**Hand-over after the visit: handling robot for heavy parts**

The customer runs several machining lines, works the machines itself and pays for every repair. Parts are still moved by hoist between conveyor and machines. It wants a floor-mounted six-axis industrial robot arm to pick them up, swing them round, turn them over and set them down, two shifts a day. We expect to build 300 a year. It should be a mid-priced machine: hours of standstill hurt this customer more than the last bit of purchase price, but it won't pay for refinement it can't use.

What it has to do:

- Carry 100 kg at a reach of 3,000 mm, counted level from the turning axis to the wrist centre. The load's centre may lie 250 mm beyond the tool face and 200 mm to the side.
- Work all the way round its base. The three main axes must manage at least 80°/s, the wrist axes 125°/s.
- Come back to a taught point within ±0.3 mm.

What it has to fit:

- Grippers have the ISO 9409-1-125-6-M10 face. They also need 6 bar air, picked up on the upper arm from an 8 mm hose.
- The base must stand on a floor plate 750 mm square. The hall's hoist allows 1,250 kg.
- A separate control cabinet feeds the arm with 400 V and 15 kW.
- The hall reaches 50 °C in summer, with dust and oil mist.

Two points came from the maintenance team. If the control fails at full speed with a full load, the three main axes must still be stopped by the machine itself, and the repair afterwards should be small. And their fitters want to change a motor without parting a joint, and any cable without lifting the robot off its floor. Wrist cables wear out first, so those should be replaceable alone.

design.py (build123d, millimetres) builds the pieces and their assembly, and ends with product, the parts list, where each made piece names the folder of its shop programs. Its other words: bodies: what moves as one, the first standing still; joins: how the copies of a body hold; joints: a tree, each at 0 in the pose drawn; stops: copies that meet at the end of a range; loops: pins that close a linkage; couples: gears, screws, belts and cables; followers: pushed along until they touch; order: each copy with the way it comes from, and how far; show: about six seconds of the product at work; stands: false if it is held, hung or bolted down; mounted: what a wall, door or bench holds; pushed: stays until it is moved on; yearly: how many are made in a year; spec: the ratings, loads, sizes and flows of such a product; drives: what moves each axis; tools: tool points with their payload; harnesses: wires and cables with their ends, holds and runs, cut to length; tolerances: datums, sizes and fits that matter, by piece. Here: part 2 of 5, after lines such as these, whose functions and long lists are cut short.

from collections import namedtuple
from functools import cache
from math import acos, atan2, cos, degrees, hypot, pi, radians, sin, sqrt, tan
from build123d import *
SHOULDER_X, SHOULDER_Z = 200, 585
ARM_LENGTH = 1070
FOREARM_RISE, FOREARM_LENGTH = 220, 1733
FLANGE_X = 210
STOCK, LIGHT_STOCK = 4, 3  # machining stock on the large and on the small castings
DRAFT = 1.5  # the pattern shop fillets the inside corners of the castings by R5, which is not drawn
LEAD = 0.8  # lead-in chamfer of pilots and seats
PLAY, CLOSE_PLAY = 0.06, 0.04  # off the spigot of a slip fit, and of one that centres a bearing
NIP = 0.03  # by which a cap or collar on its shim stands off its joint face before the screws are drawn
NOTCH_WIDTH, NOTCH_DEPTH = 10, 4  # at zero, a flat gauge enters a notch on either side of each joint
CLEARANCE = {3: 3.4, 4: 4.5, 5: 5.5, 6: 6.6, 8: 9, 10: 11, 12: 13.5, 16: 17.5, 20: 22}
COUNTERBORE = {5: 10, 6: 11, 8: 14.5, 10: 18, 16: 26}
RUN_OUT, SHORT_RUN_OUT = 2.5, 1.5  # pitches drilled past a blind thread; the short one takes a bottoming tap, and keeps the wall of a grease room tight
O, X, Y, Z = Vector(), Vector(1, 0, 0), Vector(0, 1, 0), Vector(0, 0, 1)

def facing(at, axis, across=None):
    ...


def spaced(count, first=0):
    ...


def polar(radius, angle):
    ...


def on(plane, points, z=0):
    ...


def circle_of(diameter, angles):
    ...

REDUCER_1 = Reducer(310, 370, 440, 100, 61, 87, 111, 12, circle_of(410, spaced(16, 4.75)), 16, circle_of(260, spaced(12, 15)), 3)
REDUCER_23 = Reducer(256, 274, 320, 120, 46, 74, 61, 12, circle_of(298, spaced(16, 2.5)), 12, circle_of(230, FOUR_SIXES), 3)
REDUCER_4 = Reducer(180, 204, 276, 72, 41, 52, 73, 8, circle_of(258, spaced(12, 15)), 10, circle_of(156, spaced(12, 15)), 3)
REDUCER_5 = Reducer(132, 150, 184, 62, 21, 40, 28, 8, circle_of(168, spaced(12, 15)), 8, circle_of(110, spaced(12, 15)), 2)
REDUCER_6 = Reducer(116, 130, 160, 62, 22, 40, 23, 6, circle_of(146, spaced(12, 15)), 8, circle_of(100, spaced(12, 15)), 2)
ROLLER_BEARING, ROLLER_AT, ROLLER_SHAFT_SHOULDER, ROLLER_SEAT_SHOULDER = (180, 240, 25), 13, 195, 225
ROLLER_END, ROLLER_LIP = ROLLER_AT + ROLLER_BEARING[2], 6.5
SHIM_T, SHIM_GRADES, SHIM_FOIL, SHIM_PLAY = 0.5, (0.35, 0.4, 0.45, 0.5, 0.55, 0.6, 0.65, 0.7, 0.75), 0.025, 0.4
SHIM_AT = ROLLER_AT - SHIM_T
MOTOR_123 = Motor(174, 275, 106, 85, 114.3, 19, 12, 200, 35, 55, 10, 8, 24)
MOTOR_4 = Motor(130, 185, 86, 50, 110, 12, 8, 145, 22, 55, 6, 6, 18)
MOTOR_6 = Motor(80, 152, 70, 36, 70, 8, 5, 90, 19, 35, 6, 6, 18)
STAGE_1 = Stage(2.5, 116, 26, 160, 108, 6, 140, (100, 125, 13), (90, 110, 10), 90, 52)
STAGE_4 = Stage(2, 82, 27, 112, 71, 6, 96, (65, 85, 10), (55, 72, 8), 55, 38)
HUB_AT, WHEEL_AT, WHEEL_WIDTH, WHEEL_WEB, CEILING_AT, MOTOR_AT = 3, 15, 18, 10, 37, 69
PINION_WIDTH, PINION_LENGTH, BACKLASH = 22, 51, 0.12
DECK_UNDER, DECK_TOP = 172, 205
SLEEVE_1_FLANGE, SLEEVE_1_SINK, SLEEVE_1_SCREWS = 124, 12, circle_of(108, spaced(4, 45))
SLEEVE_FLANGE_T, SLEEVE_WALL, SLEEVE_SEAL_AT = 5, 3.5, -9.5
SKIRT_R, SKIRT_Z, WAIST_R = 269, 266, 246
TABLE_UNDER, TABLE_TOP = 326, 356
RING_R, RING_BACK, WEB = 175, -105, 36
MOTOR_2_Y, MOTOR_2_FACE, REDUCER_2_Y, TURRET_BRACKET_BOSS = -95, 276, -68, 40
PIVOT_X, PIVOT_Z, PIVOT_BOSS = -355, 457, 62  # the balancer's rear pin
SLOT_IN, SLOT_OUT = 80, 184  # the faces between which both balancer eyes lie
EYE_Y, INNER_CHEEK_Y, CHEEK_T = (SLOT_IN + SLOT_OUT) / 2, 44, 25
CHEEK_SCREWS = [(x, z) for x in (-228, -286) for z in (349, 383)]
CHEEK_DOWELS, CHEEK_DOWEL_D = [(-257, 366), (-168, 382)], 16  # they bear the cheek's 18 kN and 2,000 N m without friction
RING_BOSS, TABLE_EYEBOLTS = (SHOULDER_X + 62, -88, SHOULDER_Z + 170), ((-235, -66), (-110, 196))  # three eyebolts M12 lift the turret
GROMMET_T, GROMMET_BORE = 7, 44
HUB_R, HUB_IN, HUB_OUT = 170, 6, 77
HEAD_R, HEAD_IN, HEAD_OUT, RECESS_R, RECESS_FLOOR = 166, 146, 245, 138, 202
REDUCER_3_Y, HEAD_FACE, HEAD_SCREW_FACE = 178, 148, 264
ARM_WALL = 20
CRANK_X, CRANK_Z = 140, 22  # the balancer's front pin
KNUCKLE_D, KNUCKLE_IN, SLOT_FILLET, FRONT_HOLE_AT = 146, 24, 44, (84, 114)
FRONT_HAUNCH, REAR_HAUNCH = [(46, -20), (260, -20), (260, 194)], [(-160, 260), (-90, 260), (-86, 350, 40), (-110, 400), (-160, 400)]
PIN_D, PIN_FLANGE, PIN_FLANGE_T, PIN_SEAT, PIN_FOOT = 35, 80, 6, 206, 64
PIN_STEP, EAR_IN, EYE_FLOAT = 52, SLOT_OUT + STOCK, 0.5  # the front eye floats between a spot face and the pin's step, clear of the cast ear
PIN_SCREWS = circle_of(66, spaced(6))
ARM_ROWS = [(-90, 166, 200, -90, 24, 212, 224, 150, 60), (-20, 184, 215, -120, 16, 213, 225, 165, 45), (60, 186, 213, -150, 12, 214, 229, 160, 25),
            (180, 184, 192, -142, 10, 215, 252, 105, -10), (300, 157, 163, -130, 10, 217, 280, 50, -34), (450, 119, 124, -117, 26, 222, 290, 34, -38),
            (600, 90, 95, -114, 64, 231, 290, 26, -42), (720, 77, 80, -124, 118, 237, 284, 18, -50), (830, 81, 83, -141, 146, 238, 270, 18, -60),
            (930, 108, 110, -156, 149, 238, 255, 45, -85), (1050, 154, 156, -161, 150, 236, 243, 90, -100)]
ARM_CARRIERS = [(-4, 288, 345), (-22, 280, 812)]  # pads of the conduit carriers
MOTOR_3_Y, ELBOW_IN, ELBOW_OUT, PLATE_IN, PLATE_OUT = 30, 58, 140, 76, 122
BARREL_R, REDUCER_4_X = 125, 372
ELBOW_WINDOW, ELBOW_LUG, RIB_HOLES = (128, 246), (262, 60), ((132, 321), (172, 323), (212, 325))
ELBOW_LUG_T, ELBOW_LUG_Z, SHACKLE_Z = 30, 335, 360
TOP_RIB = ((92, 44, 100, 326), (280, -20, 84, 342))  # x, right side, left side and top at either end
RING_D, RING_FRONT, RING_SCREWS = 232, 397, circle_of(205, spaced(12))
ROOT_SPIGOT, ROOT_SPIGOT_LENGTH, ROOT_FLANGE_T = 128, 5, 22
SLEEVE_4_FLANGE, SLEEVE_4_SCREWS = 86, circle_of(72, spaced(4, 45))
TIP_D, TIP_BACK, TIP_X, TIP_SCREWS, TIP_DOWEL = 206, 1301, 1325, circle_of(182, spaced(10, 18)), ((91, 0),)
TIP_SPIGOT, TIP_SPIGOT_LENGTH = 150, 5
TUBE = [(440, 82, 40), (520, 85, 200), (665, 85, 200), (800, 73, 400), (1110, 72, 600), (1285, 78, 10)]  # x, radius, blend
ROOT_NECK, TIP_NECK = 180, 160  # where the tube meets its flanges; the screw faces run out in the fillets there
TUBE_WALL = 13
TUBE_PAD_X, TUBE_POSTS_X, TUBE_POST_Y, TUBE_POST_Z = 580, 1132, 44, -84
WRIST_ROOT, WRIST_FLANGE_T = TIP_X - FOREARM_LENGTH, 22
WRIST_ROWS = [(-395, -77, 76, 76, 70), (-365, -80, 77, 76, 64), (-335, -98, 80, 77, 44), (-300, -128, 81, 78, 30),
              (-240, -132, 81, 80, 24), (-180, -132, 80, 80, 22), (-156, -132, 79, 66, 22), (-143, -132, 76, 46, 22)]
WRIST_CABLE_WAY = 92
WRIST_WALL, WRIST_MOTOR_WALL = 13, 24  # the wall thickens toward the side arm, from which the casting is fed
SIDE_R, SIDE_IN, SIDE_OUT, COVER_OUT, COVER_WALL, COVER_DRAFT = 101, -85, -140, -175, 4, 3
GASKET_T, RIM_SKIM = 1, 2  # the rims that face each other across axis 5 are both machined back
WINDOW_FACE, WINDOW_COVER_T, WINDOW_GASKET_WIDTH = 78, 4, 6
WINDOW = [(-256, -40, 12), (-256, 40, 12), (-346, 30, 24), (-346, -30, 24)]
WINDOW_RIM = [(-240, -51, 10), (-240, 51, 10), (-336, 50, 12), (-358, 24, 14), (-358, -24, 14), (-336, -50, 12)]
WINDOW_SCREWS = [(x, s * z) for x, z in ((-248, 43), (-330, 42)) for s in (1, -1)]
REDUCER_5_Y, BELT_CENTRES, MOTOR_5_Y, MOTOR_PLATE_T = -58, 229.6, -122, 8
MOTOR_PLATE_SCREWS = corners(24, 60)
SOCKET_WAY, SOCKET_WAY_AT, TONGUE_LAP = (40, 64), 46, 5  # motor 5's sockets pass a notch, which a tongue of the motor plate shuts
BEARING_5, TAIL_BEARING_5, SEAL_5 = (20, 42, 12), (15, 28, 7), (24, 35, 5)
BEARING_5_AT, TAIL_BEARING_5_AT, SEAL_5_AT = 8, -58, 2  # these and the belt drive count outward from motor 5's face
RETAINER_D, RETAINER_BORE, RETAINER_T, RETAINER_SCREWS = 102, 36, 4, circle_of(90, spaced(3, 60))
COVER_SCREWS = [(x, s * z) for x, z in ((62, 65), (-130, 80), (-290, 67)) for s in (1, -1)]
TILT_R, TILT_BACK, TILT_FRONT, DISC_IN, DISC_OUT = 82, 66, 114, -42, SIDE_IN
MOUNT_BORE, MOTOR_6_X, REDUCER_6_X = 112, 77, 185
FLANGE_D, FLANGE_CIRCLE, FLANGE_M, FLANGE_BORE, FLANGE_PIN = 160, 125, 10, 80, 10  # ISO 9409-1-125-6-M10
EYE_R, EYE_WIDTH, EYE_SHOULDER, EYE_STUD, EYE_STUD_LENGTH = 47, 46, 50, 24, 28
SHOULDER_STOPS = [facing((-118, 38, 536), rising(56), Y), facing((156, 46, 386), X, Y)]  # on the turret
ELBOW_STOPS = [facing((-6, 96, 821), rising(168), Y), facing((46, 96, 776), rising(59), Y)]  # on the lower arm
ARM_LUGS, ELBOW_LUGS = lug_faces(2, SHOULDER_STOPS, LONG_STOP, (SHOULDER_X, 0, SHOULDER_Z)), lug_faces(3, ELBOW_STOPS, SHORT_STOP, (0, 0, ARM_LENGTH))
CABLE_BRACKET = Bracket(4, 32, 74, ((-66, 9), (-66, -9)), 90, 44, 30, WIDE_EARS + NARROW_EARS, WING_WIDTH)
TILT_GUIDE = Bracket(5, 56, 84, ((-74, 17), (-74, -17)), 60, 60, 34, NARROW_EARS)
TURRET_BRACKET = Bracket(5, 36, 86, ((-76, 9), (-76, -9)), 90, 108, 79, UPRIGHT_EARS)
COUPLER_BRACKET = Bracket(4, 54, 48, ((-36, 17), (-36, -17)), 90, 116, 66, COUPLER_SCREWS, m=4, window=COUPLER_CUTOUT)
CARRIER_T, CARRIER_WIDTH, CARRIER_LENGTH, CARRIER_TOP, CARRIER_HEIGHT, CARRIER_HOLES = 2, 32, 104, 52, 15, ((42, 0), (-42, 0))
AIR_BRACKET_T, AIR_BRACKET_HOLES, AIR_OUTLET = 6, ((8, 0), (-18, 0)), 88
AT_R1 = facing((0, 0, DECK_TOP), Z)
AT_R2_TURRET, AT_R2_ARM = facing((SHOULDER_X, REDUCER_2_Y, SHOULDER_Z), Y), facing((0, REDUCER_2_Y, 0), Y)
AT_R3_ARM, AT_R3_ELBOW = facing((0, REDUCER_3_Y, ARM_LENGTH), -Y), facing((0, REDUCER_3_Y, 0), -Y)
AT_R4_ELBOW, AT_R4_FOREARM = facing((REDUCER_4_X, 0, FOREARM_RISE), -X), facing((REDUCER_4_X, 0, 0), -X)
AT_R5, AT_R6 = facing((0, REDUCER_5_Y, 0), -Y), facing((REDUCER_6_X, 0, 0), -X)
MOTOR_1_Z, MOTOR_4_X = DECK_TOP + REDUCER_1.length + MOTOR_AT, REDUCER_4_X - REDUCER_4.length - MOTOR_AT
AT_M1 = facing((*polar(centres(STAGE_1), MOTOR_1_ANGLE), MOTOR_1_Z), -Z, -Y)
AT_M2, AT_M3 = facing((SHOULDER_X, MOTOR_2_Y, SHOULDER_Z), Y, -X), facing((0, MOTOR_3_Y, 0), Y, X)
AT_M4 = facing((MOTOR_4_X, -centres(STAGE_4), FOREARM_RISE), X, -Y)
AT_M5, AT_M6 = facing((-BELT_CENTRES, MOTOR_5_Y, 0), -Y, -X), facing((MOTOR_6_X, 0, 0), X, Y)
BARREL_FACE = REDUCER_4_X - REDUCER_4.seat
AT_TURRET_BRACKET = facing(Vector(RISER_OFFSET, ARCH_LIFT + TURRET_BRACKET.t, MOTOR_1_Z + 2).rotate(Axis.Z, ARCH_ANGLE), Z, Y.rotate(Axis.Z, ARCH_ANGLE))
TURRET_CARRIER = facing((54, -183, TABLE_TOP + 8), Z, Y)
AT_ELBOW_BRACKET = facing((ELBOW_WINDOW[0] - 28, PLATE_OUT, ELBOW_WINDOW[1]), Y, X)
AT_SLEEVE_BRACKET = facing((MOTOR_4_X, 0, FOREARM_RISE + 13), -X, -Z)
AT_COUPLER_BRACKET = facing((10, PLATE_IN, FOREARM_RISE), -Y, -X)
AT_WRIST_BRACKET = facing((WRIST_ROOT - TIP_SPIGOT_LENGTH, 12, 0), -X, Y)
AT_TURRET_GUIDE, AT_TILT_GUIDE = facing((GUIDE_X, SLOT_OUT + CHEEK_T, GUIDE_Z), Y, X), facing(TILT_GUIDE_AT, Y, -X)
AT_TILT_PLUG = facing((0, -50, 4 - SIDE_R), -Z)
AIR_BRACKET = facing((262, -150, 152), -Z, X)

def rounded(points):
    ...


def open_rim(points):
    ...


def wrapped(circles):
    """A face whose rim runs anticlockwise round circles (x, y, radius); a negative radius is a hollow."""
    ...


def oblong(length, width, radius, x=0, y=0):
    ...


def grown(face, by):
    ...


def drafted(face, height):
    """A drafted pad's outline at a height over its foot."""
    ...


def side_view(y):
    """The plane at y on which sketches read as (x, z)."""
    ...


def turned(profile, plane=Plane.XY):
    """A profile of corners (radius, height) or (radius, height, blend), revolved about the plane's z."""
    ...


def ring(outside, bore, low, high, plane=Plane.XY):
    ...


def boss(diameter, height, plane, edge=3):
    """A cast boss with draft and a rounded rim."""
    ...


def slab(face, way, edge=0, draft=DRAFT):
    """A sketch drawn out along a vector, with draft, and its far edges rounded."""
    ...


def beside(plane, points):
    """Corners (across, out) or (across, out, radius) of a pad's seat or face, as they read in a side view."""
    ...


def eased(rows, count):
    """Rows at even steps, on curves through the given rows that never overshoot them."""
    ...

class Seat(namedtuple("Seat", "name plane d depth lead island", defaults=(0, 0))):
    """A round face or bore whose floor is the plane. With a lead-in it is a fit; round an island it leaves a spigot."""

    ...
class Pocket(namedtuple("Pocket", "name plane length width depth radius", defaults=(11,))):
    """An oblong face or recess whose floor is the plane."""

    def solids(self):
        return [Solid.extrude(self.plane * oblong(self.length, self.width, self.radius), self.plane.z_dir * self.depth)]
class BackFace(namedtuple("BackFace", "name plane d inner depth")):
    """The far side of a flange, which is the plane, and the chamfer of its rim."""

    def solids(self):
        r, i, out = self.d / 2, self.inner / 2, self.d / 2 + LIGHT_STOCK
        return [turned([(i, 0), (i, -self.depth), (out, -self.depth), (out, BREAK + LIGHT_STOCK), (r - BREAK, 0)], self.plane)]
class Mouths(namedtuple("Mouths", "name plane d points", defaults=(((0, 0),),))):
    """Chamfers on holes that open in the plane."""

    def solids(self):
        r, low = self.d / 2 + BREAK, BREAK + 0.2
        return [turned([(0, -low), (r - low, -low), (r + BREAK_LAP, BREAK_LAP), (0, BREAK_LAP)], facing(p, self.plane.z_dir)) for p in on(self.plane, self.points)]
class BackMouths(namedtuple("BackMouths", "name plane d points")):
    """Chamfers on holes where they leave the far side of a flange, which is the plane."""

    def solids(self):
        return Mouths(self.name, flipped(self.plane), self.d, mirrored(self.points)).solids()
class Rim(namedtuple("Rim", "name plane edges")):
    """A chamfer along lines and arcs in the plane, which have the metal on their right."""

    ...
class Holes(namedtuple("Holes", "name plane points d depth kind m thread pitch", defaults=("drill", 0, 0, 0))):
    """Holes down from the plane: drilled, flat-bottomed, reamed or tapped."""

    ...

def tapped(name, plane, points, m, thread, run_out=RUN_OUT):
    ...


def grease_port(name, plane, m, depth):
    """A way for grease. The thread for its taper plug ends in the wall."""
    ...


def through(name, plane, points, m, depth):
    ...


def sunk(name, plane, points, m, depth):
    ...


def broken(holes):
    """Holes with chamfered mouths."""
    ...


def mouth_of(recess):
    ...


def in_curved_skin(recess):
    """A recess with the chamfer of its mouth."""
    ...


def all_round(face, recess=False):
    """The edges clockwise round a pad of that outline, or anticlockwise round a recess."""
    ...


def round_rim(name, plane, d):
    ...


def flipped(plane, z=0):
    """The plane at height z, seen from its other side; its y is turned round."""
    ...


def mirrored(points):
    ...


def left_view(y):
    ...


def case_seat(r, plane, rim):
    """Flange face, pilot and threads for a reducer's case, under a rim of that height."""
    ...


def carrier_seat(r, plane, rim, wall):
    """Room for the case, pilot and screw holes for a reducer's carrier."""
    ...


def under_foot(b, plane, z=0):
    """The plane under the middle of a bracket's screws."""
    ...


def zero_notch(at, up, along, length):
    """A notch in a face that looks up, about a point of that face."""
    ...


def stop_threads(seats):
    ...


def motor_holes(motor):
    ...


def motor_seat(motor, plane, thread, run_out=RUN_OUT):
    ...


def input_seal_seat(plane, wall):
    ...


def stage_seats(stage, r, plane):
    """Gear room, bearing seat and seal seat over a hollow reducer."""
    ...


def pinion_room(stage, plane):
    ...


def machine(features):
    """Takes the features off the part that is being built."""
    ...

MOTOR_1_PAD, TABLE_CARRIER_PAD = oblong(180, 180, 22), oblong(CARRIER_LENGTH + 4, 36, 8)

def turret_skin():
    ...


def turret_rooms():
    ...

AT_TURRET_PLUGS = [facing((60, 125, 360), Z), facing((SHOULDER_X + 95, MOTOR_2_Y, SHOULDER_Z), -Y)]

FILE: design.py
TURRET_CUTS = [
    *case_seat(REDUCER_1, AT_R1, 12), *stage_seats(STAGE_1, REDUCER_1, AT_R1), zero_notch((22 - SKIRT_R, 0, SKIRT_Z), -Z, X, 60),
    Pocket("motor 1 face", flipped(AT_M1), 184, 184, STOCK + 1), *motor_seat(MOTOR_123, AT_M1, 20), *pinion_room(STAGE_1, AT_M1),
    Seat("cable bracket pad", under_foot(TURRET_BRACKET, AT_TURRET_BRACKET), 44, STOCK), tapped("cable bracket", AT_TURRET_BRACKET, TURRET_BRACKET.holes, 6, 13),
    Pocket("carrier pad", TURRET_CARRIER, CARRIER_LENGTH + 10, 42, STOCK), tapped("conduit carrier", TURRET_CARRIER, CARRIER_HOLES, 6, 12),
    *in_curved_skin(Seat("plug spot face", AT_TURRET_PLUGS[0], 24, 5)), grease_port("grease inlet", AT_TURRET_PLUGS[0], 12, 22),
    *carrier_seat(REDUCER_23, AT_R2_TURRET, 31, REDUCER_2_Y - MOTOR_2_Y),
    Pocket("grease way", facing((SHOULDER_X + 61, REDUCER_2_Y - 7, SHOULDER_Z), Y), 70, 30, 7, 14),
    zero_notch((SHOULDER_X - RING_R - 5, 0, SHOULDER_Z), Y, X, 50),
    Pocket("cheek face", facing((-245, SLOT_OUT, 365), Y), 148, 100, STOCK + 4), Pocket("cheek face over the table", facing((-165, SLOT_OUT, 386), Y), 60, 58, STOCK + 4),
    tapped("cheek screws", left_view(SLOT_OUT), mirrored(CHEEK_SCREWS), 16, 26), Holes("cheek dowels", left_view(SLOT_OUT), mirrored(CHEEK_DOWELS), CHEEK_DOWEL_D, 21, "ream"),
    Seat("pivot face", facing((PIVOT_X, SLOT_IN, PIVOT_Z), Y), 70, STOCK + 1), Seat("rear pin bore", facing((PIVOT_X, 42, PIVOT_Z), Y), PIN_D, SLOT_IN - 42, LEAD),
    Seat("motor 2 face", flipped(AT_M2), MOTOR_2_FACE, STOCK + 1), *motor_seat(MOTOR_123, AT_M2, 19, SHORT_RUN_OUT), *input_seal_seat(AT_M2, REDUCER_2_Y - MOTOR_2_Y),
    grease_port("grease inlet", AT_TURRET_PLUGS[1], 12, 23),
    Rim("motor 1 face", flipped(AT_M1), all_round(drafted(MOTOR_1_PAD, MOTOR_1_Z - 345))), Rim("carrier pad", TURRET_CARRIER, all_round(drafted(TABLE_CARRIER_PAD, 14))),
    round_rim("cable bracket pad", under_foot(TURRET_BRACKET, AT_TURRET_BRACKET), TURRET_BRACKET_BOSS), round_rim("pivot face", facing((PIVOT_X, SLOT_IN, PIVOT_Z), Y), PIVOT_BOSS),
    Rim("cheek face", left_view(SLOT_OUT), open_rim(mirrored([(-306, TABLE_UNDER), (-180, TABLE_UNDER)]))),
    Mouths("motor 2 face", flipped(AT_M2, -STOCK), MOTOR_2_FACE), Mouths("rear pin bore", facing((PIVOT_X, INNER_CHEEK_Y, PIVOT_Z), -Y), PIN_D)]
TURRET_JIG = [tapped("eyebolt", facing(RING_BOSS, Z), [(0, 0)], 12, 22), tapped("eyebolts", Plane.XY.offset(TABLE_TOP), TABLE_EYEBOLTS, 12, 22), *stop_threads(SHOULDER_STOPS)]


def make_turret():
    with BuildPart() as turret:
        add(turret_skin())
        add(turret_rooms(), mode=Mode.SUBTRACT)
        machine(TURRET_CUTS + TURRET_JIG)
    return turret.part


def arm_section(row, wall=0):
    """Across the lower arm: a flat inner face, flanks that are widest at the parting, and a crowned outer face."""
    z, inner_front, front, rear, inner, flank, crown, crown_front, crown_rear = row
    lean, radius = tan(radians(DRAFT)), 20 - 0.7 * wall
    parting = SLOT_OUT + 2 - wall / 4
    return Plane.XY.offset(z) * rounded([
        (inner_front - wall, inner + wall, radius), (front - wall, parting), (front - wall - 2, flank - wall, radius), (crown_front, crown - wall, 40),
        (crown_rear, crown - wall, 40), (rear + wall + 2, flank - wall, radius), (rear + wall, parting), (rear + wall + lean * (parting - inner), inner + wall, radius)])


ARM_CARRIER_PAD = (CARRIER_LENGTH + 6, 38, 8)


def carrier_rim(place, way):
    """The chamfer round three sides of a carrier's pad; the end that lies along the way sinks into the crown."""
    a, b, r = (size - 18 * tan(radians(DRAFT)) for size in (ARM_CARRIER_PAD[0] / 2, ARM_CARRIER_PAD[1] / 2, ARM_CARRIER_PAD[2]))
    return Rim("carrier pad", facing(place, Y, way), open_rim([(a - 20, -b), (-a, -b, r), (-a, b, r), (a - 20, b)]))


def rear_lug():
    return slab(side_view(14) * rounded(beside(ARM_LUGS[0], [(-28, 0, 4), (28, 0, 4), (40, 52, 8), (-40, 52, 8)])), Y * (SLOT_IN - 15), 0, 0)


def balancer_slot():
    """Its floor sweeps up into the front and rear walls, which carry the arm's side load into the hub."""
    with BuildPart() as slot:
        extrude(side_view(SLOT_IN - STOCK) * rounded([(178, -120), (194, 48, 46), (-220, 425), (-220, -120)]), EAR_IN - SLOT_IN + STOCK, dir=Y)
        fillet(slot.edges().filter_by(GeomType.CIRCLE).sort_by(Axis.Y)[0], SLOT_FILLET)
    return slot.part


@cache
def arm_skin():
    head = facing((0, 0, ARM_LENGTH), Y, Z)
    with BuildPart() as skin:
        loft([arm_section(row) for row in eased(ARM_ROWS, 20)])
        # the knuckle round the balancer's eye, the slot in which the balancer swings, and the ear outside it
        add(turned([(0, KNUCKLE_IN), (KNUCKLE_D / 2, KNUCKLE_IN, 20), (KNUCKLE_D / 2, EAR_IN), (0, EAR_IN)], facing((CRANK_X, 0, CRANK_Z), Y, -X)))
        add(balancer_slot(), mode=Mode.SUBTRACT)
        extrude(side_view(SLOT_OUT - 10) * rounded([(240, -120), (240, -70), (190, -80, 30), (100, -64, 16), (16, 146, 50), (-92, 236, 60), (-220, 250), (-220, -120)]), 150, dir=Y, mode=Mode.SUBTRACT)
        extrude(side_view(0) * rounded([(250, -130), (250, -80), (176, -46), (120, -70), (-220, -70), (-220, -130)]), EAR_IN, dir=Y, mode=Mode.SUBTRACT)
        add(turned([(0, -48), (30, -48), (EYE_R + 7, -20), (EYE_R + 7, 20), (30, 48), (0, 48)], facing((CRANK_X, EYE_Y, CRANK_Z), Y, -X)), mode=Mode.SUBTRACT)  # room round the eye
        # the lugs that meet axis 2's pads, and the block that carries those of axis 3
        extrude(side_view(0) * rounded(beside(ARM_LUGS[1], [(-60, 4), (60, 4), (60, -90), (-60, -90)])), SLOT_IN + 6, dir=Y, mode=Mode.SUBTRACT)
        add([rear_lug(), slab(side_view(SLOT_IN - 3) * rounded(beside(ARM_LUGS[1], [(-18, 0, 3), (50, 0, 3), (50, 64, 4), (20, 64, 4), (-18, 20, 10)])), -Y * 59, 2, 0)])
        back, ahead = ELBOW_STOPS
        extrude(side_view(160) * rounded([*beside(ahead, [(-23, -50, 8), (-23, 0, 2), (28, 0, 4), (28, 16, 4)]), *beside(back, [(-22, -10, 2), (-22, 0, 1), (95, 0, 8)])]), 101, dir=-Y)
        add(turned([(0, HUB_IN - STOCK), (HUB_R - 1, HUB_IN - STOCK), (HUB_R + 1, HUB_OUT, 10), (0, HUB_OUT)], facing(O, Y, Z)))
        add([boss(66, 58, facing((CRANK_X, SLOT_IN - STOCK - 58, CRANK_Z), Y), 1), boss(44, 10 + LIGHT_STOCK, facing((CRANK_X, SLOT_IN - 10, CRANK_Z), Y), 1)])
        add(turned([(0, HEAD_IN), (HEAD_R - 1, HEAD_IN, 5), (HEAD_R, SLOT_OUT + 2), (HEAD_R - 2, HEAD_OUT, 10), (0, HEAD_OUT)], head))
        loft([side_view(y) * wrapped([(0, ARM_LENGTH, r), low]) for y, r, low in ((RECESS_FLOOR + STOCK, RECESS_R, (-6, 1020, 100)), (290, RECESS_R + 18, (-20, 936, 76)))], mode=Mode.SUBTRACT)
        for x, y, z in ARM_CARRIERS:
            add(slab(facing((x, y - 18, z), Y, Z) * oblong(*ARM_CARRIER_PAD), Y * (18 + STOCK)))
        add(slab(side_view(236) * rounded([(112, 165, 8), (104, 232, 8), (66, 232, 8), (74, 165, 8)]), Y * 32, 3, 6))  # rating plate pad
    return skin.part


@cache
def arm_room():
    with BuildPart() as room:
        loft([arm_section(row, ARM_WALL) for row in eased(ARM_ROWS, 20)[2:-1]])
        extrude(side_view(0) * rounded(FRONT_HAUNCH), 250, dir=Y, mode=Mode.SUBTRACT)
        extrude(side_view(0) * rounded(REAR_HAUNCH), EYE_Y, dir=Y, mode=Mode.SUBTRACT)
        extrude(Plane.YZ.offset(120) * oblong(48, 70, 23, *FRONT_HOLE_AT), 120, dir=X)  # core hole over the knuckle
        add([rear_lug(), ring(2 * HUB_R + 6, 0, -10, SLOT_IN + STOCK, facing(O, Y, -Z)), turned([(0, 100), (HEAD_R - 8, 100), (HEAD_R, 200), (HEAD_R + 90, 300), (0, 300)], facing((0, 0, ARM_LENGTH), Y, Z))], mode=Mode.SUBTRACT)
        extrude(side_view(SLOT_OUT - 4) * rounded([(260, -20), (260, 84), (60, 84), (28, 160, 40), (-220, 354), (-220, -20)]), 150, dir=Y, mode=Mode.SUBTRACT)
        extrude(side_view(140) * oblong(56, 120, 27, -8, 540), 150, dir=-Y)  # core hole in the inner face
    return room.part


def arm_reducer_rooms():
    return (turned([(0, -5), (133, -5), (132, 50, 4), (0, 50)], facing(O, Y)),
            turned([(0, HEAD_IN - 5), (137, HEAD_IN - 5), (135, REDUCER_3_Y - 9, 3), (0, REDUCER_3_Y - STOCK)], facing((0, 0, ARM_LENGTH), Y)))


AT_CRANK = facing((CRANK_X, PIN_SEAT, CRANK_Z), Y)
AT_ARM_PLUGS = [facing((28, HUB_OUT, -108), Y), facing((0, RECESS_FLOOR, ARM_LENGTH - 20), Y)]
ARM_CUTS = [
    Seat("hub face", flipped(AT_R2_ARM, REDUCER_23.seat), 2 * HUB_R + 6, STOCK + 1), *case_seat(REDUCER_23, AT_R2_ARM, 0)[1:],
    *carrier_seat(REDUCER_23, AT_R3_ARM, REDUCER_3_Y - HEAD_IN + 1, RECESS_FLOOR - REDUCER_3_Y),
    Seat("head face", facing((0, HEAD_FACE, ARM_LENGTH), -Y), 2 * HEAD_R + 4, HEAD_FACE - HEAD_IN + 1),
    zero_notch((-HUB_R - 2, HUB_IN, 0), -Y, X, 22), zero_notch((0, HEAD_FACE, ARM_LENGTH + HEAD_R - 4), -Y, Z, 24),
    Seat("screw face in the head", flipped(AT_R3_ARM, REDUCER_3_Y - RECESS_FLOOR), HEAD_SCREW_FACE, STOCK + 1),
    *in_curved_skin(Seat("pin flange recess", AT_CRANK, PIN_FLANGE + 6, 32)), Seat("pin step bore", AT_CRANK.offset(EAR_IN - 3 - PIN_SEAT), PIN_STEP, PIN_SEAT - EAR_IN + 3, LEAD),
    Seat("front pin bore", AT_CRANK.offset(PIN_FOOT - 1 - PIN_SEAT), PIN_D, PIN_SEAT - PIN_FOOT + 1, LEAD), Holes("eye spot face", AT_CRANK, [(0, 0)], PIN_STEP - 2, PIN_SEAT - SLOT_IN + EYE_FLOAT, "flat"),
    tapped("pin screws", AT_CRANK, PIN_SCREWS, 6, 12),
    *[f for p in ARM_CARRIERS for f in (Pocket("carrier pad", facing(p, Y, Z), CARRIER_LENGTH + 12, 44, 10), tapped("conduit carrier", facing(p, Y, Z), CARRIER_HOLES, 6, 12))],
    *[f for plane in AT_ARM_PLUGS for f in broken(grease_port("grease hole", plane, 12, 30))],
    round_rim("hub face", side_view(HUB_IN), 2 * (HUB_R - 1)), Mouths("room for the reducer case", facing((0, HEAD_FACE, ARM_LENGTH), -Y), REDUCER_23.body + 8),
    Mouths("screw face in the head", facing((0, RECESS_FLOOR + STOCK, ARM_LENGTH), Y), HEAD_SCREW_FACE), *map(carrier_rim, ARM_CARRIERS, (Z, -Z))]
ARM_JIG = [*broken(tapped("eyebolt", facing((0, SLOT_OUT + 6, ARM_LENGTH + HEAD_R), Z), [(0, 0)], 12, 21)), *stop_threads(ELBOW_STOPS)]


def make_lower_arm():
    with BuildPart() as arm:
        add(arm_skin())
        add([arm_room(), *arm_reducer_rooms()], mode=Mode.SUBTRACT)
        machine(ARM_CUTS + ARM_JIG)
    return arm.part


MOTOR_4_PAD, MOTOR_4_PAD_CORNER, ELBOW_BRACKET_BOSS, AIR_BRACKET_PAD = 136, 18, 42, oblong(50, 26, 6, -6)


@cache
def elbow_skin():
    barrel, mouth = facing((0, 0, FOREARM_RISE), X, -Y), REDUCER_4.flange / 2
    with BuildPart() as skin:
        add(turned([(0, MOTOR_3_Y - STOCK), (128, MOTOR_3_Y - STOCK), (156, 38, 10), (RING_R, ELBOW_IN + 10, 14), (RING_R - 2, ELBOW_OUT, 4), (0, ELBOW_OUT)], facing(O, Y, -Z)))
        add(slab(side_view(PLATE_IN) * wrapped([(0, 0, RING_R - 5), (236, 88, 44), (252, 286, 28), (112, 292, 24), (26, 246, 32)]), Y * (PLATE_OUT - 2 - PLATE_IN), 14))
        # pockets of the side plate
        add(slab(side_view(PLATE_OUT + 2) * wrapped([(228, 104, 24), (208, 226, 24)]), -Y * 26, 6, 8), mode=Mode.SUBTRACT)
        for x, z in ((140, 166), (82, 190)):
            add(turned([(0, -26), (13, -26, 5), (17, 2), (0, 2)], facing((x, PLATE_OUT, z), Y)), mode=Mode.SUBTRACT)
        add(boss(ELBOW_BRACKET_BOSS, 14, under_foot(CABLE_BRACKET, AT_ELBOW_BRACKET, -11)))
        # gear housing of axis 4, with the motor's lobe
        add(turned([(0, MOTOR_4_X - STOCK), (104, MOTOR_4_X - STOCK, 6), (BARREL_R - 1, 268, 20), (BARREL_R, 290, 3), (mouth, 296, 3), (mouth, BARREL_FACE + STOCK), (0, BARREL_FACE + STOCK)], barrel))
        add(slab(AT_M4.offset(-STOCK) * oblong(MOTOR_4_PAD, MOTOR_4_PAD, MOTOR_4_PAD_CORNER), X * 34, 5))
        add(boss(92, 84, AT_M4, 14))
        add(slab(AIR_BRACKET.offset(-40) * AIR_BRACKET_PAD, -Z * (40 + STOCK)))
        # belly between the ring and the gear housing, and the top rib with its lug
        loft([Plane.YZ.offset(x) * oblong(y1 - y0, high, 12, (y0 + y1) / 2, z + high / 2)
              for x, y0, y1, z, high in ((126, 56, 104, -116, 44), (200, 18, 104, -38, 40), (250, -38, 100, 28, 44), (304, -66, 70, 88, 50))], ruled=True)
        loft([Plane.YZ.offset(x) * oblong(y1 - y0, 22, 8, (y0 + y1) / 2, z - 11) for x, y0, y1, z in TOP_RIB])
        add(slab(Plane.XY.offset(ELBOW_LUG_Z) * oblong(36, ELBOW_LUG_T, 6, *ELBOW_LUG), Z * 42, 3))
        add(boss(24, 40 + STOCK, AT_ELBOW_PLUGS[0].offset(-40), 1))  # round the drain plug
        # the horn and the heel that meet axis 3's pads
        horn = side_view(PLATE_IN) * rounded(beside(ELBOW_LUGS[0], [(-90, 0, 4), (22, 0, 4), (22, 28, 10), (-120, 104, 4)]))
        add([slab(horn, Y * 52, 0, 1), slab(horn, -Y * 12, 0, 1)])
        extrude(side_view(58) * rounded(beside(ELBOW_LUGS[1], [(-24, 0, 4), (24, 0, 4), (34, 24, 4), (-34, 24, 4)])), 58, dir=Y)
    return skin.part


@cache
def elbow_rooms():
    ring_room = turned([(0, 150), (158, 150), (157, 108), (133, 108), (132, 60, 3), (29, 60), (28, 10), (0, 10)], facing(O, Y))
    gear_room = turned([(0, 340), (98, 340), (97, 302), (84, 302), (83, 267), (25, 267), (25, 210), (0, 210)], facing((0, 0, FOREARM_RISE), X))
    window = turned([(0, 70), (37, 70), (40, 130), (0, 130)], facing((ELBOW_WINDOW[0], 0, ELBOW_WINDOW[1]), Y))
    return ring_room, gear_room.fuse(ring(54, 0, -20, 56, AT_M4)), window


def on_top_rib(x, z):
    (x0, _, y0, _), (x1, _, y1, _) = TOP_RIB
    return facing((x, y0 + (y1 - y0) * (x - x0) / (x1 - x0), z), Y)


AT_ELBOW_PLUGS = [facing((281, 30, 70), -Z), facing((MOTOR_4_X, 28, FOREARM_RISE + 50), -X), facing((-112, MOTOR_3_Y, 0), -Y)]
ELBOW_NOTCH = zero_notch((0, ELBOW_OUT, RING_R - 7), Y, Z, 28)
ELBOW_CUTS = [
    *case_seat(REDUCER_23, AT_R3_ELBOW, 40), ELBOW_NOTCH, Rim(ELBOW_NOTCH.name, ELBOW_NOTCH.plane.offset(NOTCH_DEPTH), mouth_of(ELBOW_NOTCH)),
    Seat("cable bracket pad", under_foot(CABLE_BRACKET, AT_ELBOW_BRACKET), 48, STOCK), tapped("cable bracket", AT_ELBOW_BRACKET, CABLE_BRACKET.holes, 6, 12),
    Seat("motor 3 face", flipped(AT_M3), 284, STOCK + 1), *motor_seat(MOTOR_123, AT_M3, 19, SHORT_RUN_OUT), *input_seal_seat(AT_M3, 26), *broken(grease_port("grease inlet", AT_ELBOW_PLUGS[2], 12, 29)),
    Seat("reducer 4 face", flipped(AT_R4_ELBOW, REDUCER_4.seat), REDUCER_4.flange + 6, STOCK + 1), *case_seat(REDUCER_4, AT_R4_ELBOW, 0)[1:], *stage_seats(STAGE_4, REDUCER_4, AT_R4_ELBOW),
    Pocket("motor 4 face", flipped(AT_M4), 140, 140, STOCK + 1), *motor_seat(MOTOR_4, AT_M4, 16), *pinion_room(STAGE_4, AT_M4),
    Pocket("sleeve bracket face", facing(on(AT_SLEEVE_BRACKET, [(-40, 0)])[0], -X, Z), 76, 40, STOCK + 1), tapped("sleeve bracket", AT_SLEEVE_BRACKET, CABLE_BRACKET.holes, 6, 10),
    Pocket("air bracket pad", AIR_BRACKET, 70, 34, STOCK + 1), tapped("air bracket", AIR_BRACKET, AIR_BRACKET_HOLES, 6, 12),
    Seat("plug spot face", AT_ELBOW_PLUGS[1], 22, STOCK + 1), grease_port("grease inlet", AT_ELBOW_PLUGS[1], 12, 34),
    Seat("plug spot face", AT_ELBOW_PLUGS[0], 26, 30), *broken(grease_port("grease drain", AT_ELBOW_PLUGS[0], 12, 72)),
    Mouths("reducer flange face", left_view(ELBOW_OUT), REDUCER_23.flange + 4), round_rim("cable bracket pad", under_foot(CABLE_BRACKET, AT_ELBOW_BRACKET), ELBOW_BRACKET_BOSS),
    round_rim("reducer 4 face", flipped(AT_R4_ELBOW, REDUCER_4.seat), REDUCER_4.flange), Rim("air bracket pad", AIR_BRACKET, all_round(drafted(AIR_BRACKET_PAD, 40))),
    Rim("motor 4 face", flipped(AT_M4), open_rim([(x, side * MOTOR_4_PAD / 2, r) for side in (1, -1) for x, r in ((-24, 0), (MOTOR_4_PAD / 2, MOTOR_4_PAD_CORNER))[::side]]))]
LUG_SIDES = [facing((*ELBOW_LUG, SHACKLE_Z), way).offset(ELBOW_LUG_T / 2 - (SHACKLE_Z - ELBOW_LUG_Z) * tan(radians(DRAFT))) for way in (Y, -Y)]
ELBOW_JIG = [tapped("coupler bracket", AT_COUPLER_BRACKET, COUPLER_BRACKET.holes, 6, 12), *[f for x, z in RIB_HOLES for f in broken(tapped("dress pack hole", on_top_rib(x, z), [(0, 0)], 8, 16))],
             *[f for side in LUG_SIDES for f in broken(Holes("shackle hole", side, [(0, 0)], 12, ELBOW_LUG_T / 2))]]


def make_elbow_housing():
    with BuildPart() as housing:
        add(elbow_skin())
        add(elbow_rooms(), mode=Mode.SUBTRACT)
        machine(ELBOW_CUTS + ELBOW_JIG)
    return housing.part


ALONG_FOREARM = facing(O, X, Z)
ROOT_END, ROOT_FRONT = RING_FRONT - ROOT_SPIGOT_LENGTH, RING_FRONT + ROOT_FLANGE_T


@cache
def forearm_skin():
    s = LIGHT_STOCK
    with BuildPart() as skin:
        add(turned([(0, ROOT_END), (ROOT_SPIGOT / 2 + s, ROOT_END), (ROOT_SPIGOT / 2 + s + 1, RING_FRONT - s), (RING_D / 2, RING_FRONT - s), (RING_D / 2, ROOT_FRONT + s),
                    (ROOT_NECK / 2, ROOT_FRONT + s, 8), *[(r, x, blend) for x, r, blend in TUBE], (TIP_NECK / 2, TIP_BACK - s, 6), (TIP_D / 2, TIP_BACK - s), (TIP_D / 2, TIP_X + s), (0, TIP_X + s)], ALONG_FOREARM))
        for way in (Y, -Y):
            add(slab(facing(way * 70 + X * TUBE_PAD_X, way) * oblong(170, 88, 43), way * 20, 3, 14))
            add(boss(22, 42, facing((TUBE_POSTS_X, way.Y * TUBE_POST_Y, TUBE_POST_Z + 42), -Z, way)))
    return skin.part


@cache
def forearm_room():
    return turned([(0, ROOT_END - 10), (54, ROOT_END - 10), (55, ROOT_FRONT - 10, 20), *[(r - TUBE_WALL, x + 6, blend) for x, r, blend in TUBE[:-1]], (68, 1293, 100), (68, TIP_X + 10), (0, TIP_X + 10)], ALONG_FOREARM)


AT_ROOT, AT_TIP = facing((RING_FRONT, 0, 0), -X), facing((TIP_X, 0, 0), X)
FOREARM_CUTS = [
    Seat("root face and spigot", AT_ROOT, RING_D + 6, ROOT_SPIGOT_LENGTH, LEAD, ROOT_SPIGOT - PLAY),
    BackFace("root screw face", AT_ROOT.offset(-ROOT_FLANGE_T), RING_D, ROOT_NECK, 6), round_rim("root face", AT_ROOT, RING_D), through("root screws", AT_ROOT, RING_SCREWS, 10, ROOT_FLANGE_T),
    Seat("tip face", AT_TIP, TIP_D + 6, LIGHT_STOCK + 1), Seat("wrist pilot", AT_TIP.offset(-TIP_SPIGOT_LENGTH - 1), TIP_SPIGOT, TIP_SPIGOT_LENGTH + 1, LEAD),
    BackFace("tip screw face", AT_TIP.offset(TIP_BACK - TIP_X), TIP_D, TIP_NECK + 2, 6), round_rim("tip face", AT_TIP, TIP_D), through("wrist screws", AT_TIP, TIP_SCREWS, 10, TIP_X - TIP_BACK),
    Holes("wrist dowel", AT_TIP, TIP_DOWEL, 10, TIP_X - TIP_BACK + 2, "ream"),
    *broken(tapped("dress pack posts", facing((TUBE_POSTS_X, 0, TUBE_POST_Z), -Z), [(0, TUBE_POST_Y), (0, -TUBE_POST_Y)], 8, 14))]


def make_forearm():
    with BuildPart() as forearm:
        add(forearm_skin())
        add(forearm_room(), mode=Mode.SUBTRACT)
        machine(FOREARM_CUTS)
    return forearm.part


def wrist_section(row, wall=0):
    x, right, left, half, radius = row
    half, radius, lean = half - wall, max(radius - wall, 10), tan(radians(DRAFT))
    right_wall = wall and wall + (WRIST_MOTOR_WALL - wall) * (right / WRIST_ROWS[-1][1]) ** 4
    return Plane.YZ.offset(x) * rounded([(0, -half), (left - wall, lean * left - half, radius), (left - wall, half - lean * left, radius), (0, half),
                                         (right + right_wall, half + lean * right, radius), (right + right_wall, -half - lean * right, radius)])


def belt_case(inset=0):
    """The outline of the wrist's side arm and its cover."""
    return wrapped([(0, 0, SIDE_R - inset), (-272, 44, 38 - inset), (-272, -44, 38 - inset)])


@cache
def wrist_skin():
    s, end = LIGHT_STOCK, WRIST_ROOT - TIP_SPIGOT_LENGTH
    with BuildPart() as skin:
        loft([wrist_section(row) for row in eased(WRIST_ROWS, 18)])
        add(turned([(0, end - s), (TIP_SPIGOT / 2 + s, end - s), (TIP_SPIGOT / 2 + s + 1, WRIST_ROOT - s), (TIP_D / 2, WRIST_ROOT - s), (TIP_D / 2, WRIST_ROOT + WRIST_FLANGE_T, 3),
                    (0, WRIST_ROOT + WRIST_FLANGE_T)], ALONG_FOREARM))
        add(slab(side_view(SIDE_OUT - s) * belt_case(-1.5), Y * (SIDE_IN - SIDE_OUT + s), 4))
        add(slab(side_view(WINDOW_FACE - 18) * grown(rounded(WINDOW_RIM), 1), Y * (18 + LIGHT_STOCK)))  # pad under the window cover
        add(turned([(104, -95), (107, SIDE_IN + 1), (146, -52, 60), (176, 10), (176, -95)], facing(O, Y)) & slab(side_view(-96) * oblong(130, 134, 12, -125), Y * 110))
    return skin.part


@cache
def wrist_room():
    with BuildPart() as room:
        loft([wrist_section(row, WRIST_WALL) for row in eased(WRIST_ROWS, 18)[1:-1]])
        add(ring(WRIST_CABLE_WAY, 0, WRIST_ROOT - 20, WRIST_ROOT + 40, ALONG_FOREARM))
        extrude(side_view(-60) * oblong(108, 106, 8, -BELT_CENTRES), 95, dir=-Y)  # motor 5 goes in here
        extrude(side_view(-60) * oblong(*SOCKET_WAY, 5, -BELT_CENTRES - SOCKET_WAY_AT), 95, dir=-Y)
        extrude(side_view(40) * rounded(WINDOW), 55, dir=Y)
    return room.part


def wrist_reducer_room():
    return turned([(0, -80), (91, -80), (90, -95), (72, -95), (71, -119), (0, -119)], facing(O, Y))


AT_WRIST_ROOT, AT_WRIST_PLUG = facing((WRIST_ROOT, 0, 0), -X), facing((58, SIDE_OUT, 0), -Y)
WINDOW_SEAT = Pocket("window face", facing((-300, WINDOW_FACE, 0), Y), 126, 152, 4)  # it runs out above and below

WRIST_CUTS = [
    Pocket("cover face", facing((-104, SIDE_OUT, 0), -Y), 424, 212, LIGHT_STOCK + 1), Pocket("motor plate recess", AT_M5, 126, 142, MOTOR_5_Y - SIDE_OUT, 26),
    Pocket("tongue recess", AT_M5.shift_origin(on(AT_M5, [(SOCKET_WAY_AT, 0)])[0]), *[side + 2 * TONGUE_LAP + 6 for side in SOCKET_WAY], MOTOR_5_Y - SIDE_OUT),
    tapped("motor plate screws", AT_M5, MOTOR_PLATE_SCREWS, 6, 20), tapped("cover screws", side_view(SIDE_OUT), COVER_SCREWS, 5, 12),
    Seat("input bearing seat", side_view(MOTOR_5_Y - BEARING_5_AT), BEARING_5[1], MOTOR_5_Y - BEARING_5_AT - SIDE_OUT, 0.5),
    Seat("input seal seat", side_view(MOTOR_5_Y - SEAL_5_AT), SEAL_5[1], BEARING_5_AT - SEAL_5_AT, 0.5), Seat("input shaft passage", side_view(MOTOR_5_Y + 4), 30, 4 + SEAL_5_AT),
    tapped("retainer screws", side_view(SIDE_OUT), RETAINER_SCREWS, 4, 8),
    grease_port("grease inlet", AT_WRIST_PLUG, 12, 21), *case_seat(REDUCER_5, AT_R5, 14),
    Seat("rim", left_view(SIDE_IN - RIM_SKIM), 2 * SIDE_R + 8, 8), zero_notch((0, SIDE_IN - RIM_SKIM, SIDE_R - 3), Y, Z, 24),
    WINDOW_SEAT, tapped("window cover", left_view(WINDOW_FACE), WINDOW_SCREWS, 4, 15),
    Seat("spigot end", AT_WRIST_ROOT.offset(TIP_SPIGOT_LENGTH), TIP_SPIGOT + 12, LIGHT_STOCK + 1), Seat("root face and spigot", AT_WRIST_ROOT, TIP_D + 6, TIP_SPIGOT_LENGTH, LEAD, TIP_SPIGOT - PLAY),
    tapped("forearm screws", AT_WRIST_ROOT, TIP_SCREWS, 10, WRIST_FLANGE_T + 3), Holes("forearm dowel", AT_WRIST_ROOT, TIP_DOWEL, 10, WRIST_FLANGE_T + 2, "ream"),
    BackMouths("forearm screws and dowel", AT_WRIST_ROOT.offset(-WRIST_FLANGE_T), 10, [*TIP_SCREWS, *TIP_DOWEL]),
    tapped("cable bracket", AT_WRIST_BRACKET, CABLE_BRACKET.holes, 6, 12),
    Rim("cover face", side_view(SIDE_OUT), all_round(belt_case(-1.5))), round_rim("root face", AT_WRIST_ROOT, TIP_D), Mouths("reducer flange face", left_view(SIDE_IN - RIM_SKIM), REDUCER_5.flange + 4),
    Mouths("cable way", AT_WRIST_ROOT.offset(TIP_SPIGOT_LENGTH), WRIST_CABLE_WAY),
    # the window's pad stands proud toward the forearm, and is sunk at its other end
    Rim("window pad", left_view(WINDOW_FACE), [edge for edge in all_round(drafted(grown(rounded(WINDOW_RIM), 1), 18)) if (edge @ 0.5).X < WINDOW_SEAT.plane.origin.X]),
    Rim("window face", WINDOW_SEAT.plane.offset(LIGHT_STOCK), open_rim([(WINDOW_SEAT.length / 2, side * (WINDOW_SEAT.width / 2 - WINDOW_SEAT.radius)) for side in (-1, 1)]))]


def make_wrist_housing():
    with BuildPart() as housing:
        add(wrist_skin())
        add([wrist_room(), wrist_reducer_room()], mode=Mode.SUBTRACT)
        machine(WRIST_CUTS)
    return housing.part


def cover_skin():
    return slab(side_view(SIDE_OUT + LIGHT_STOCK) * belt_case(), Y * (COVER_OUT - SIDE_OUT - LIGHT_STOCK), 16, COVER_DRAFT)


def cover_room():
    depth = SIDE_OUT - COVER_OUT + LIGHT_STOCK
    with BuildPart() as hollow:
        add(slab(side_view(SIDE_OUT + LIGHT_STOCK) * belt_case(COVER_WALL + 1), -Y * (depth - COVER_WALL), 12, COVER_DRAFT))
        for x, z in COVER_SCREWS:
            add(turned([(0, -2), (11, -2), (13, depth), (0, depth)], facing((x, SIDE_OUT + LIGHT_STOCK, z), -Y)), mode=Mode.SUBTRACT)
    return hollow.part


COVER_CUTS = [Pocket("joint face", facing((-104, SIDE_OUT, 0), Y), 424, 212, LIGHT_STOCK + 1), Rim("joint face", left_view(SIDE_OUT), all_round(belt_case(LIGHT_STOCK * tan(radians(COVER_DRAFT))))),
              through("cover screws", left_view(SIDE_OUT), COVER_SCREWS, 5, 11), *[f for x, z in COVER_SCREWS for f in in_curved_skin(Seat("screw pocket", facing((x, SIDE_OUT - 10, z), -Y), 11, 28))]]


def gasket_face():
    with BuildSketch() as face:
        add(belt_case(0.5))
        add(belt_case(COVER_WALL + 2), mode=Mode.SUBTRACT)
        with Locations(*COVER_SCREWS):
            Circle(7.5)
            Circle(CLEARANCE[5] / 2, mode=Mode.SUBTRACT)
    return face.face()


def make_cover_gasket():
    with BuildPart() as gasket:
        extrude(gasket_face(), GASKET_T, dir=Z)
    return gasket.part


def make_belt_cover():
    with BuildPart() as cover:
        add(cover_skin())
        add(cover_room(), mode=Mode.SUBTRACT)
        machine(COVER_CUTS)
    return cover.part


TILT_GUIDE_PAD = oblong(34, TILT_GUIDE.width, 8)


@cache
def tilt_skin():
    with BuildPart() as skin:
        add(turned([(0, TILT_BACK), (TILT_R, TILT_BACK, 6), (TILT_R, TILT_FRONT + LIGHT_STOCK), (0, TILT_FRONT + LIGHT_STOCK)], facing(O, X, -Y)))
        add(turned([(0, DISC_OUT), (SIDE_R, DISC_OUT), (SIDE_R - 2, DISC_IN, 14), (0, DISC_IN)], facing(O, Y, -X)))
        extrude(Plane.YZ.offset(TILT_BACK + 1) * rounded([(-60, -74, 8), (0, -80), (0, 80), (-60, 74, 8)]), 24, dir=X)
        for way in (Z, -Z):
            add(slab(Plane.XY.offset(65 * way.Z) * rounded([(-56, -58, 5), (86, -58, 6), (86, 16, 6), (30, 16, 30)]), way * 16, 4, 0))
        add(slab(under_foot(TILT_GUIDE, AT_TILT_GUIDE, -23) * TILT_GUIDE_PAD, Y * (23 + LIGHT_STOCK)))
        add(boss(26, 20 + LIGHT_STOCK, AT_TILT_PLUG.offset(-20)))
    return skin.part


def tilt_rooms():
    return ring(MOUNT_BORE - 2 * LIGHT_STOCK, 0, TILT_BACK - 1, 140, facing(O, X)), turned([(0, -90), (91, -90), (90, -73), (76, -73), (75, -66), (63, -66), (62, -61), (0, -61)], facing(O, Y))


TILT_CUTS = [
    Seat("room for the case screws", AT_R5.offset(12), REDUCER_5.flange + 4, 16), *carrier_seat(REDUCER_5, AT_R5, 12, 12),
    sunk("carrier screw heads", left_view(DISC_IN), REDUCER_5.carrier_holes, 8, 8),
    Mouths("carrier screw heads", left_view(DISC_IN), COUNTERBORE[8], [(x, y) for x, y in REDUCER_5.carrier_holes if x < TILT_BACK / 2]),  # the ring shields the others
    Seat("rim", side_view(DISC_OUT + RIM_SKIM), 2 * SIDE_R + 6, RIM_SKIM + 1), zero_notch((0, DISC_OUT + RIM_SKIM, SIDE_R - 3), -Y, Z, 24),
    Pocket("guide pad", under_foot(TILT_GUIDE, AT_TILT_GUIDE), 44, 66, LIGHT_STOCK + 1), tapped("conduit guide", AT_TILT_GUIDE, TILT_GUIDE.holes, 6, 13),
    Seat("front face", facing((TILT_FRONT, 0, 0), X), 2 * TILT_R + 6, LIGHT_STOCK + 1), Seat("mount bore", facing((TILT_BACK - 2, 0, 0), X), MOUNT_BORE, TILT_FRONT - TILT_BACK + 2, LEAD),
    tapped("reducer 6 screws", facing((TILT_FRONT, 0, 0), X), REDUCER_6.case_holes, 6, 15),
    *in_curved_skin(Pocket("pry slot", facing((81, 18, 10 - TILT_R), -Z), 24, 12, 11, 5)), *in_curved_skin(Seat("plug spot face", AT_TILT_PLUG, 30, 5)),
    *broken(grease_port("grease hole", AT_TILT_PLUG, 12, 94)), Holes("grease way", AT_R5, [(0, -8)], 6.8, 6),
    round_rim("rim", side_view(DISC_OUT + RIM_SKIM), 2 * SIDE_R), Mouths("room for the case screws", side_view(DISC_OUT + RIM_SKIM), REDUCER_5.flange + 4),
    Rim("guide pad", under_foot(TILT_GUIDE, AT_TILT_GUIDE), all_round(drafted(TILT_GUIDE_PAD, 23))), round_rim("front face", facing((TILT_FRONT, 0, 0), X), 2 * TILT_R)]


def make_tilt_housing():
    with BuildPart() as housing:
        add(tilt_skin())
        add(tilt_rooms(), mode=Mode.SUBTRACT)
        machine(TILT_CUTS)
    return housing.part


# ================================================================ turned pieces: an outside and an inside line of (radius, z), both with z rising
Lathe = namedtuple("Lathe", "outside inside")


def lathe_body(piece):
    inside = piece.inside or [(0, piece.outside[0][1]), (0, piece.outside[-1][1])]
    return turned([*piece.outside, *reversed(inside)])


def make_turned(piece, features=()):
    with BuildPart() as part:
        add(lathe_body(piece))
        if features:
            machine(features)
    return part.part


def top(z):
    return Plane.XY.offset(z)


def underside(z):
    return flipped(Plane.XY, z)


def band(d, low, high, c=0.5):
    """A diameter with both edges chamfered; a negative chamfer suits a bore."""
    return [(d / 2 - c, low), (d / 2, low + abs(c)), (d / 2, high - abs(c)), (d / 2 - c, high)]


def groove(d, floor, low, width):
    return [(d / 2, low), (floor / 2, low), (floor / 2, low + width), (d / 2, low + width)]


def recess_below(d, mouth, floor):
    return [(d / 2 + LEAD, mouth), (d / 2, mouth + LEAD), (d / 2, floor)]


def recess_above(d, floor, mouth):
    return [(d / 2, floor), (d / 2, mouth - LEAD), (d / 2 + LEAD, mouth)]


RING_T = RING_FRONT - REDUCER_4_X
RING_FLOOR = RING_T - ROOT_SPIGOT_LENGTH - 1
# its collar clamps the roller bearing's inner ring against the carrier's shoulder
COLLAR_END = -SHIM_AT - NIP
FOREARM_RING = Lathe([*band(ROLLER_SHAFT_SHOULDER, COLLAR_END, 0)[:2], (ROLLER_SHAFT_SHOULDER / 2, -5), *band(RING_D, -5, RING_T, 1.5)],
                     [*recess_below(REDUCER_4.carrier, COLLAR_END, 0), *band(STAGE_4.sleeve, 0, RING_FLOOR, -LEAD), *recess_above(ROOT_SPIGOT, RING_FLOOR, RING_T)])
FOREARM_RING_CUTS = [through("carrier screws", top(RING_T), REDUCER_4.carrier_holes, 10, RING_T), sunk("carrier screw heads", top(RING_T), REDUCER_4.carrier_holes, 10, 11),
                     tapped("forearm screws", top(RING_T), RING_SCREWS, 10, 21), tapped("sleeve screws", top(RING_FLOOR), SLEEVE_4_SCREWS, 5, 10), zero_notch((0, RING_D / 2, -5), -Z, Y, 24)]
# the cap centres on the gear set's case, and its lip clamps the outer ring against that
ROLLER_CAP_FROM, ROLLER_CAP_TO = SHIM_AT - ROLLER_LIP, REDUCER_4.head - NIP
ROLLER_CAP = Lathe(band(REDUCER_4.flange, ROLLER_CAP_FROM, ROLLER_CAP_TO, 1),
                   [*recess_below(ROLLER_SEAT_SHOULDER, ROLLER_CAP_FROM, SHIM_AT), *recess_above(ROLLER_BEARING[1], SHIM_AT, ROLLER_CAP_TO)])
ROLLER_CAP_CUTS = [through("case screws", underside(ROLLER_CAP_FROM), REDUCER_4.case_holes, REDUCER_4.case_m, REDUCER_4.head - ROLLER_CAP_FROM),
                   zero_notch((0, -REDUCER_4.flange / 2, ROLLER_CAP_FROM), -Z, Y, 24)]


def make_forearm_ring():
    return make_turned(FOREARM_RING, FOREARM_RING_CUTS)


def make_bearing_cap():
    return make_turned(ROLLER_CAP, ROLLER_CAP_CUTS)


def shim_face(outside, bore):
    with BuildSketch() as face:
        Circle(outside / 2)
        Circle(bore / 2, mode=Mode.SUBTRACT)
    return face.face()


def make_shim(outside, bore):
    with BuildPart() as shim:
        extrude(shim_face(outside, bore), SHIM_T, dir=Z)
    return shim.part


MOUNT_STEP, MOUNT_LENGTH = TILT_FRONT - MOTOR_6_X, REDUCER_6_X - REDUCER_6.seat - MOTOR_6_X
MOUNT_FLOOR = REDUCER_6_X - REDUCER_6.length - 2 - MOTOR_6_X
MOTOR_MOUNT = Lathe([*band(MOUNT_BORE - PLAY, 0, MOUNT_STEP, LEAD)[:2], ((MOUNT_BORE - PLAY) / 2, MOUNT_STEP), *band(2 * TILT_R, MOUNT_STEP, MOUNT_LENGTH, 1)],
                    [*recess_below(MOTOR_6.pilot, 0, 4), *recess_below(42, 4, 13), (18, 13), (18, MOUNT_FLOOR), *recess_above(REDUCER_6.body, MOUNT_FLOOR, MOUNT_LENGTH)])
AT_MOUNT_PLUG = facing((0, 47, 0), -Z)
MOTOR_MOUNT_CUTS = [through("reducer screws", top(MOUNT_LENGTH), REDUCER_6.case_holes, 6, MOUNT_LENGTH - MOUNT_STEP), tapped("motor screws", underside(0), motor_holes(MOTOR_6), 5, 14),
                    grease_port("grease inlet", AT_MOUNT_PLUG, 8, MOUNT_FLOOR + 1), zero_notch((0, TILT_R + 2, MOUNT_LENGTH), Z, Y, 20)]


def make_motor_mount():
    return make_turned(MOTOR_MOUNT, MOTOR_MOUNT_CUTS)


FLANGE_T = FLANGE_X - REDUCER_6_X
TOOL_FLANGE = Lathe(band(FLANGE_D, -5, FLANGE_T, 1.5), [*recess_below(REDUCER_6.carrier, -5, 0), (0, 0), (0, FLANGE_T - 8), *recess_above(FLANGE_BORE, FLANGE_T - 8, FLANGE_T)])
TOOL_FLANGE_CUTS = [through("carrier screws", top(FLANGE_T), REDUCER_6.carrier_holes, 8, FLANGE_T), *broken(sunk("carrier screw heads", top(FLANGE_T), REDUCER_6.carrier_holes, 8, 13)),
                    *broken(tapped("tool screws", top(FLANGE_T), circle_of(FLANGE_CIRCLE, spaced(6, 30)), FLANGE_M, 18)),
                    *broken(Holes("tool pin", top(FLANGE_T), circle_of(FLANGE_CIRCLE, [0]), FLANGE_PIN, 14, "ream")), grease_port("grease drain", top(FLANGE_T - 8), 8, 19),
                    zero_notch((FLANGE_D / 2, 0, -5), -Z, X, 20)]


def make_tool_flange():
    return make_turned(TOOL_FLANGE, TOOL_FLANGE_CUTS)


def sleeve(d, flange, below, above):
    r, t = (d - PLAY) / 2, SLEEVE_FLANGE_T
    seal = groove(2 * r, d - 3.2, SLEEVE_SEAL_AT - 1.3, 2.6)
    return Lathe([(r - 1, -below), (r, 2.5 - below), *seal, (r, 0), *band(flange, 0, t), *([(r, t), (r, above - 2.5), (r - 1, above)] if above > t else [])], band(d - 2 * SLEEVE_WALL, -below, above, -1))


SLEEVE_1 = sleeve(STAGE_1.sleeve, SLEEVE_1_FLANGE, 20, MOTOR_1_Z - GROMMET_T - 2 - DECK_TOP + SLEEVE_1_SINK)
SLEEVE_4 = sleeve(STAGE_4.sleeve, SLEEVE_4_FLANGE, REDUCER_4_X + RING_FLOOR - MOTOR_4_X - 2, SLEEVE_FLANGE_T)
SLEEVE_1_CUTS, SLEEVE_4_CUTS = ([through("flange screws", top(SLEEVE_FLANGE_T), points, 5, SLEEVE_FLANGE_T)] for points in (SLEEVE_1_SCREWS, SLEEVE_4_SCREWS))


def make_base_sleeve():
    return make_turned(SLEEVE_1, SLEEVE_1_CUTS)


def make_cable_bush():
    """It lines the base sleeve's lower mouth, where the cables roll."""
    r = STAGE_1.sleeve / 2 - SLEEVE_WALL + 0.02
    return make_turned(Lathe([(r + 3, -10), (r + 3, 0), (r, 0), (r, 23), (r - 1, 25)], [(r - 5, -10, 7), (r - 5, 25, 3)]))


def make_forearm_sleeve():
    return make_turned(SLEEVE_4, SLEEVE_4_CUTS)


# ---------------------------------------------------------------- spur gears
# Their steel comes tempered to 320 HB, is hobbed and then nitrided against wear, so no quench warps them; even without that the flanks bear 750 MPa, and carry 500 at rated torque.
def gear_face(module, teeth):
    """An involute wheel, 20 degrees, with a tooth on +x."""
    pitch = module * teeth / 2
    base, tip, root = pitch * cos(radians(20)), pitch + module, pitch - 1.25 * module

    def half(r):
        a = acos(min(base / r, 1))
        return degrees((pi * module / 2 - BACKLASH / 2) / (2 * pitch) + tan(radians(20)) - radians(20) - tan(a) + a)

    radii, edges = [root + (tip - root) * k / 5 for k in range(6)], []
    for a in spaced(teeth):
        up, down = [polar(r, a - half(r)) for r in radii], [polar(r, a + half(r)) for r in reversed(radii)]
        edges += [Edge.make_spline([Vector(*p) for p in up]), Edge.make_three_point_arc(up[-1], polar(tip, a), down[0]), Edge.make_spline([Vector(*p) for p in down]),
                  Edge.make_three_point_arc(down[-1], polar(root, a + 180 / teeth), polar(root, a + 360 / teeth - half(root)))]
    return Face(Wire(edges))


def wheel_blank(stage):
    tip, recess = stage.module * (stage.wheel + 2) / 2, stage.module * stage.wheel / 2 - 14
    return Lathe([(tip, 0), (tip, WHEEL_WIDTH)], [*band(stage.pilot, 0, WHEEL_WEB, -0.5), (recess - 3, WHEEL_WEB), (recess, WHEEL_WEB + 3), (recess, WHEEL_WIDTH)])


def wheel_screws(stage):
    return circle_of(stage.circle, spaced(6))


def wheel_cuts(stage):
    return [through("hub screws", top(WHEEL_WEB), wheel_screws(stage), stage.m, WHEEL_WEB)]
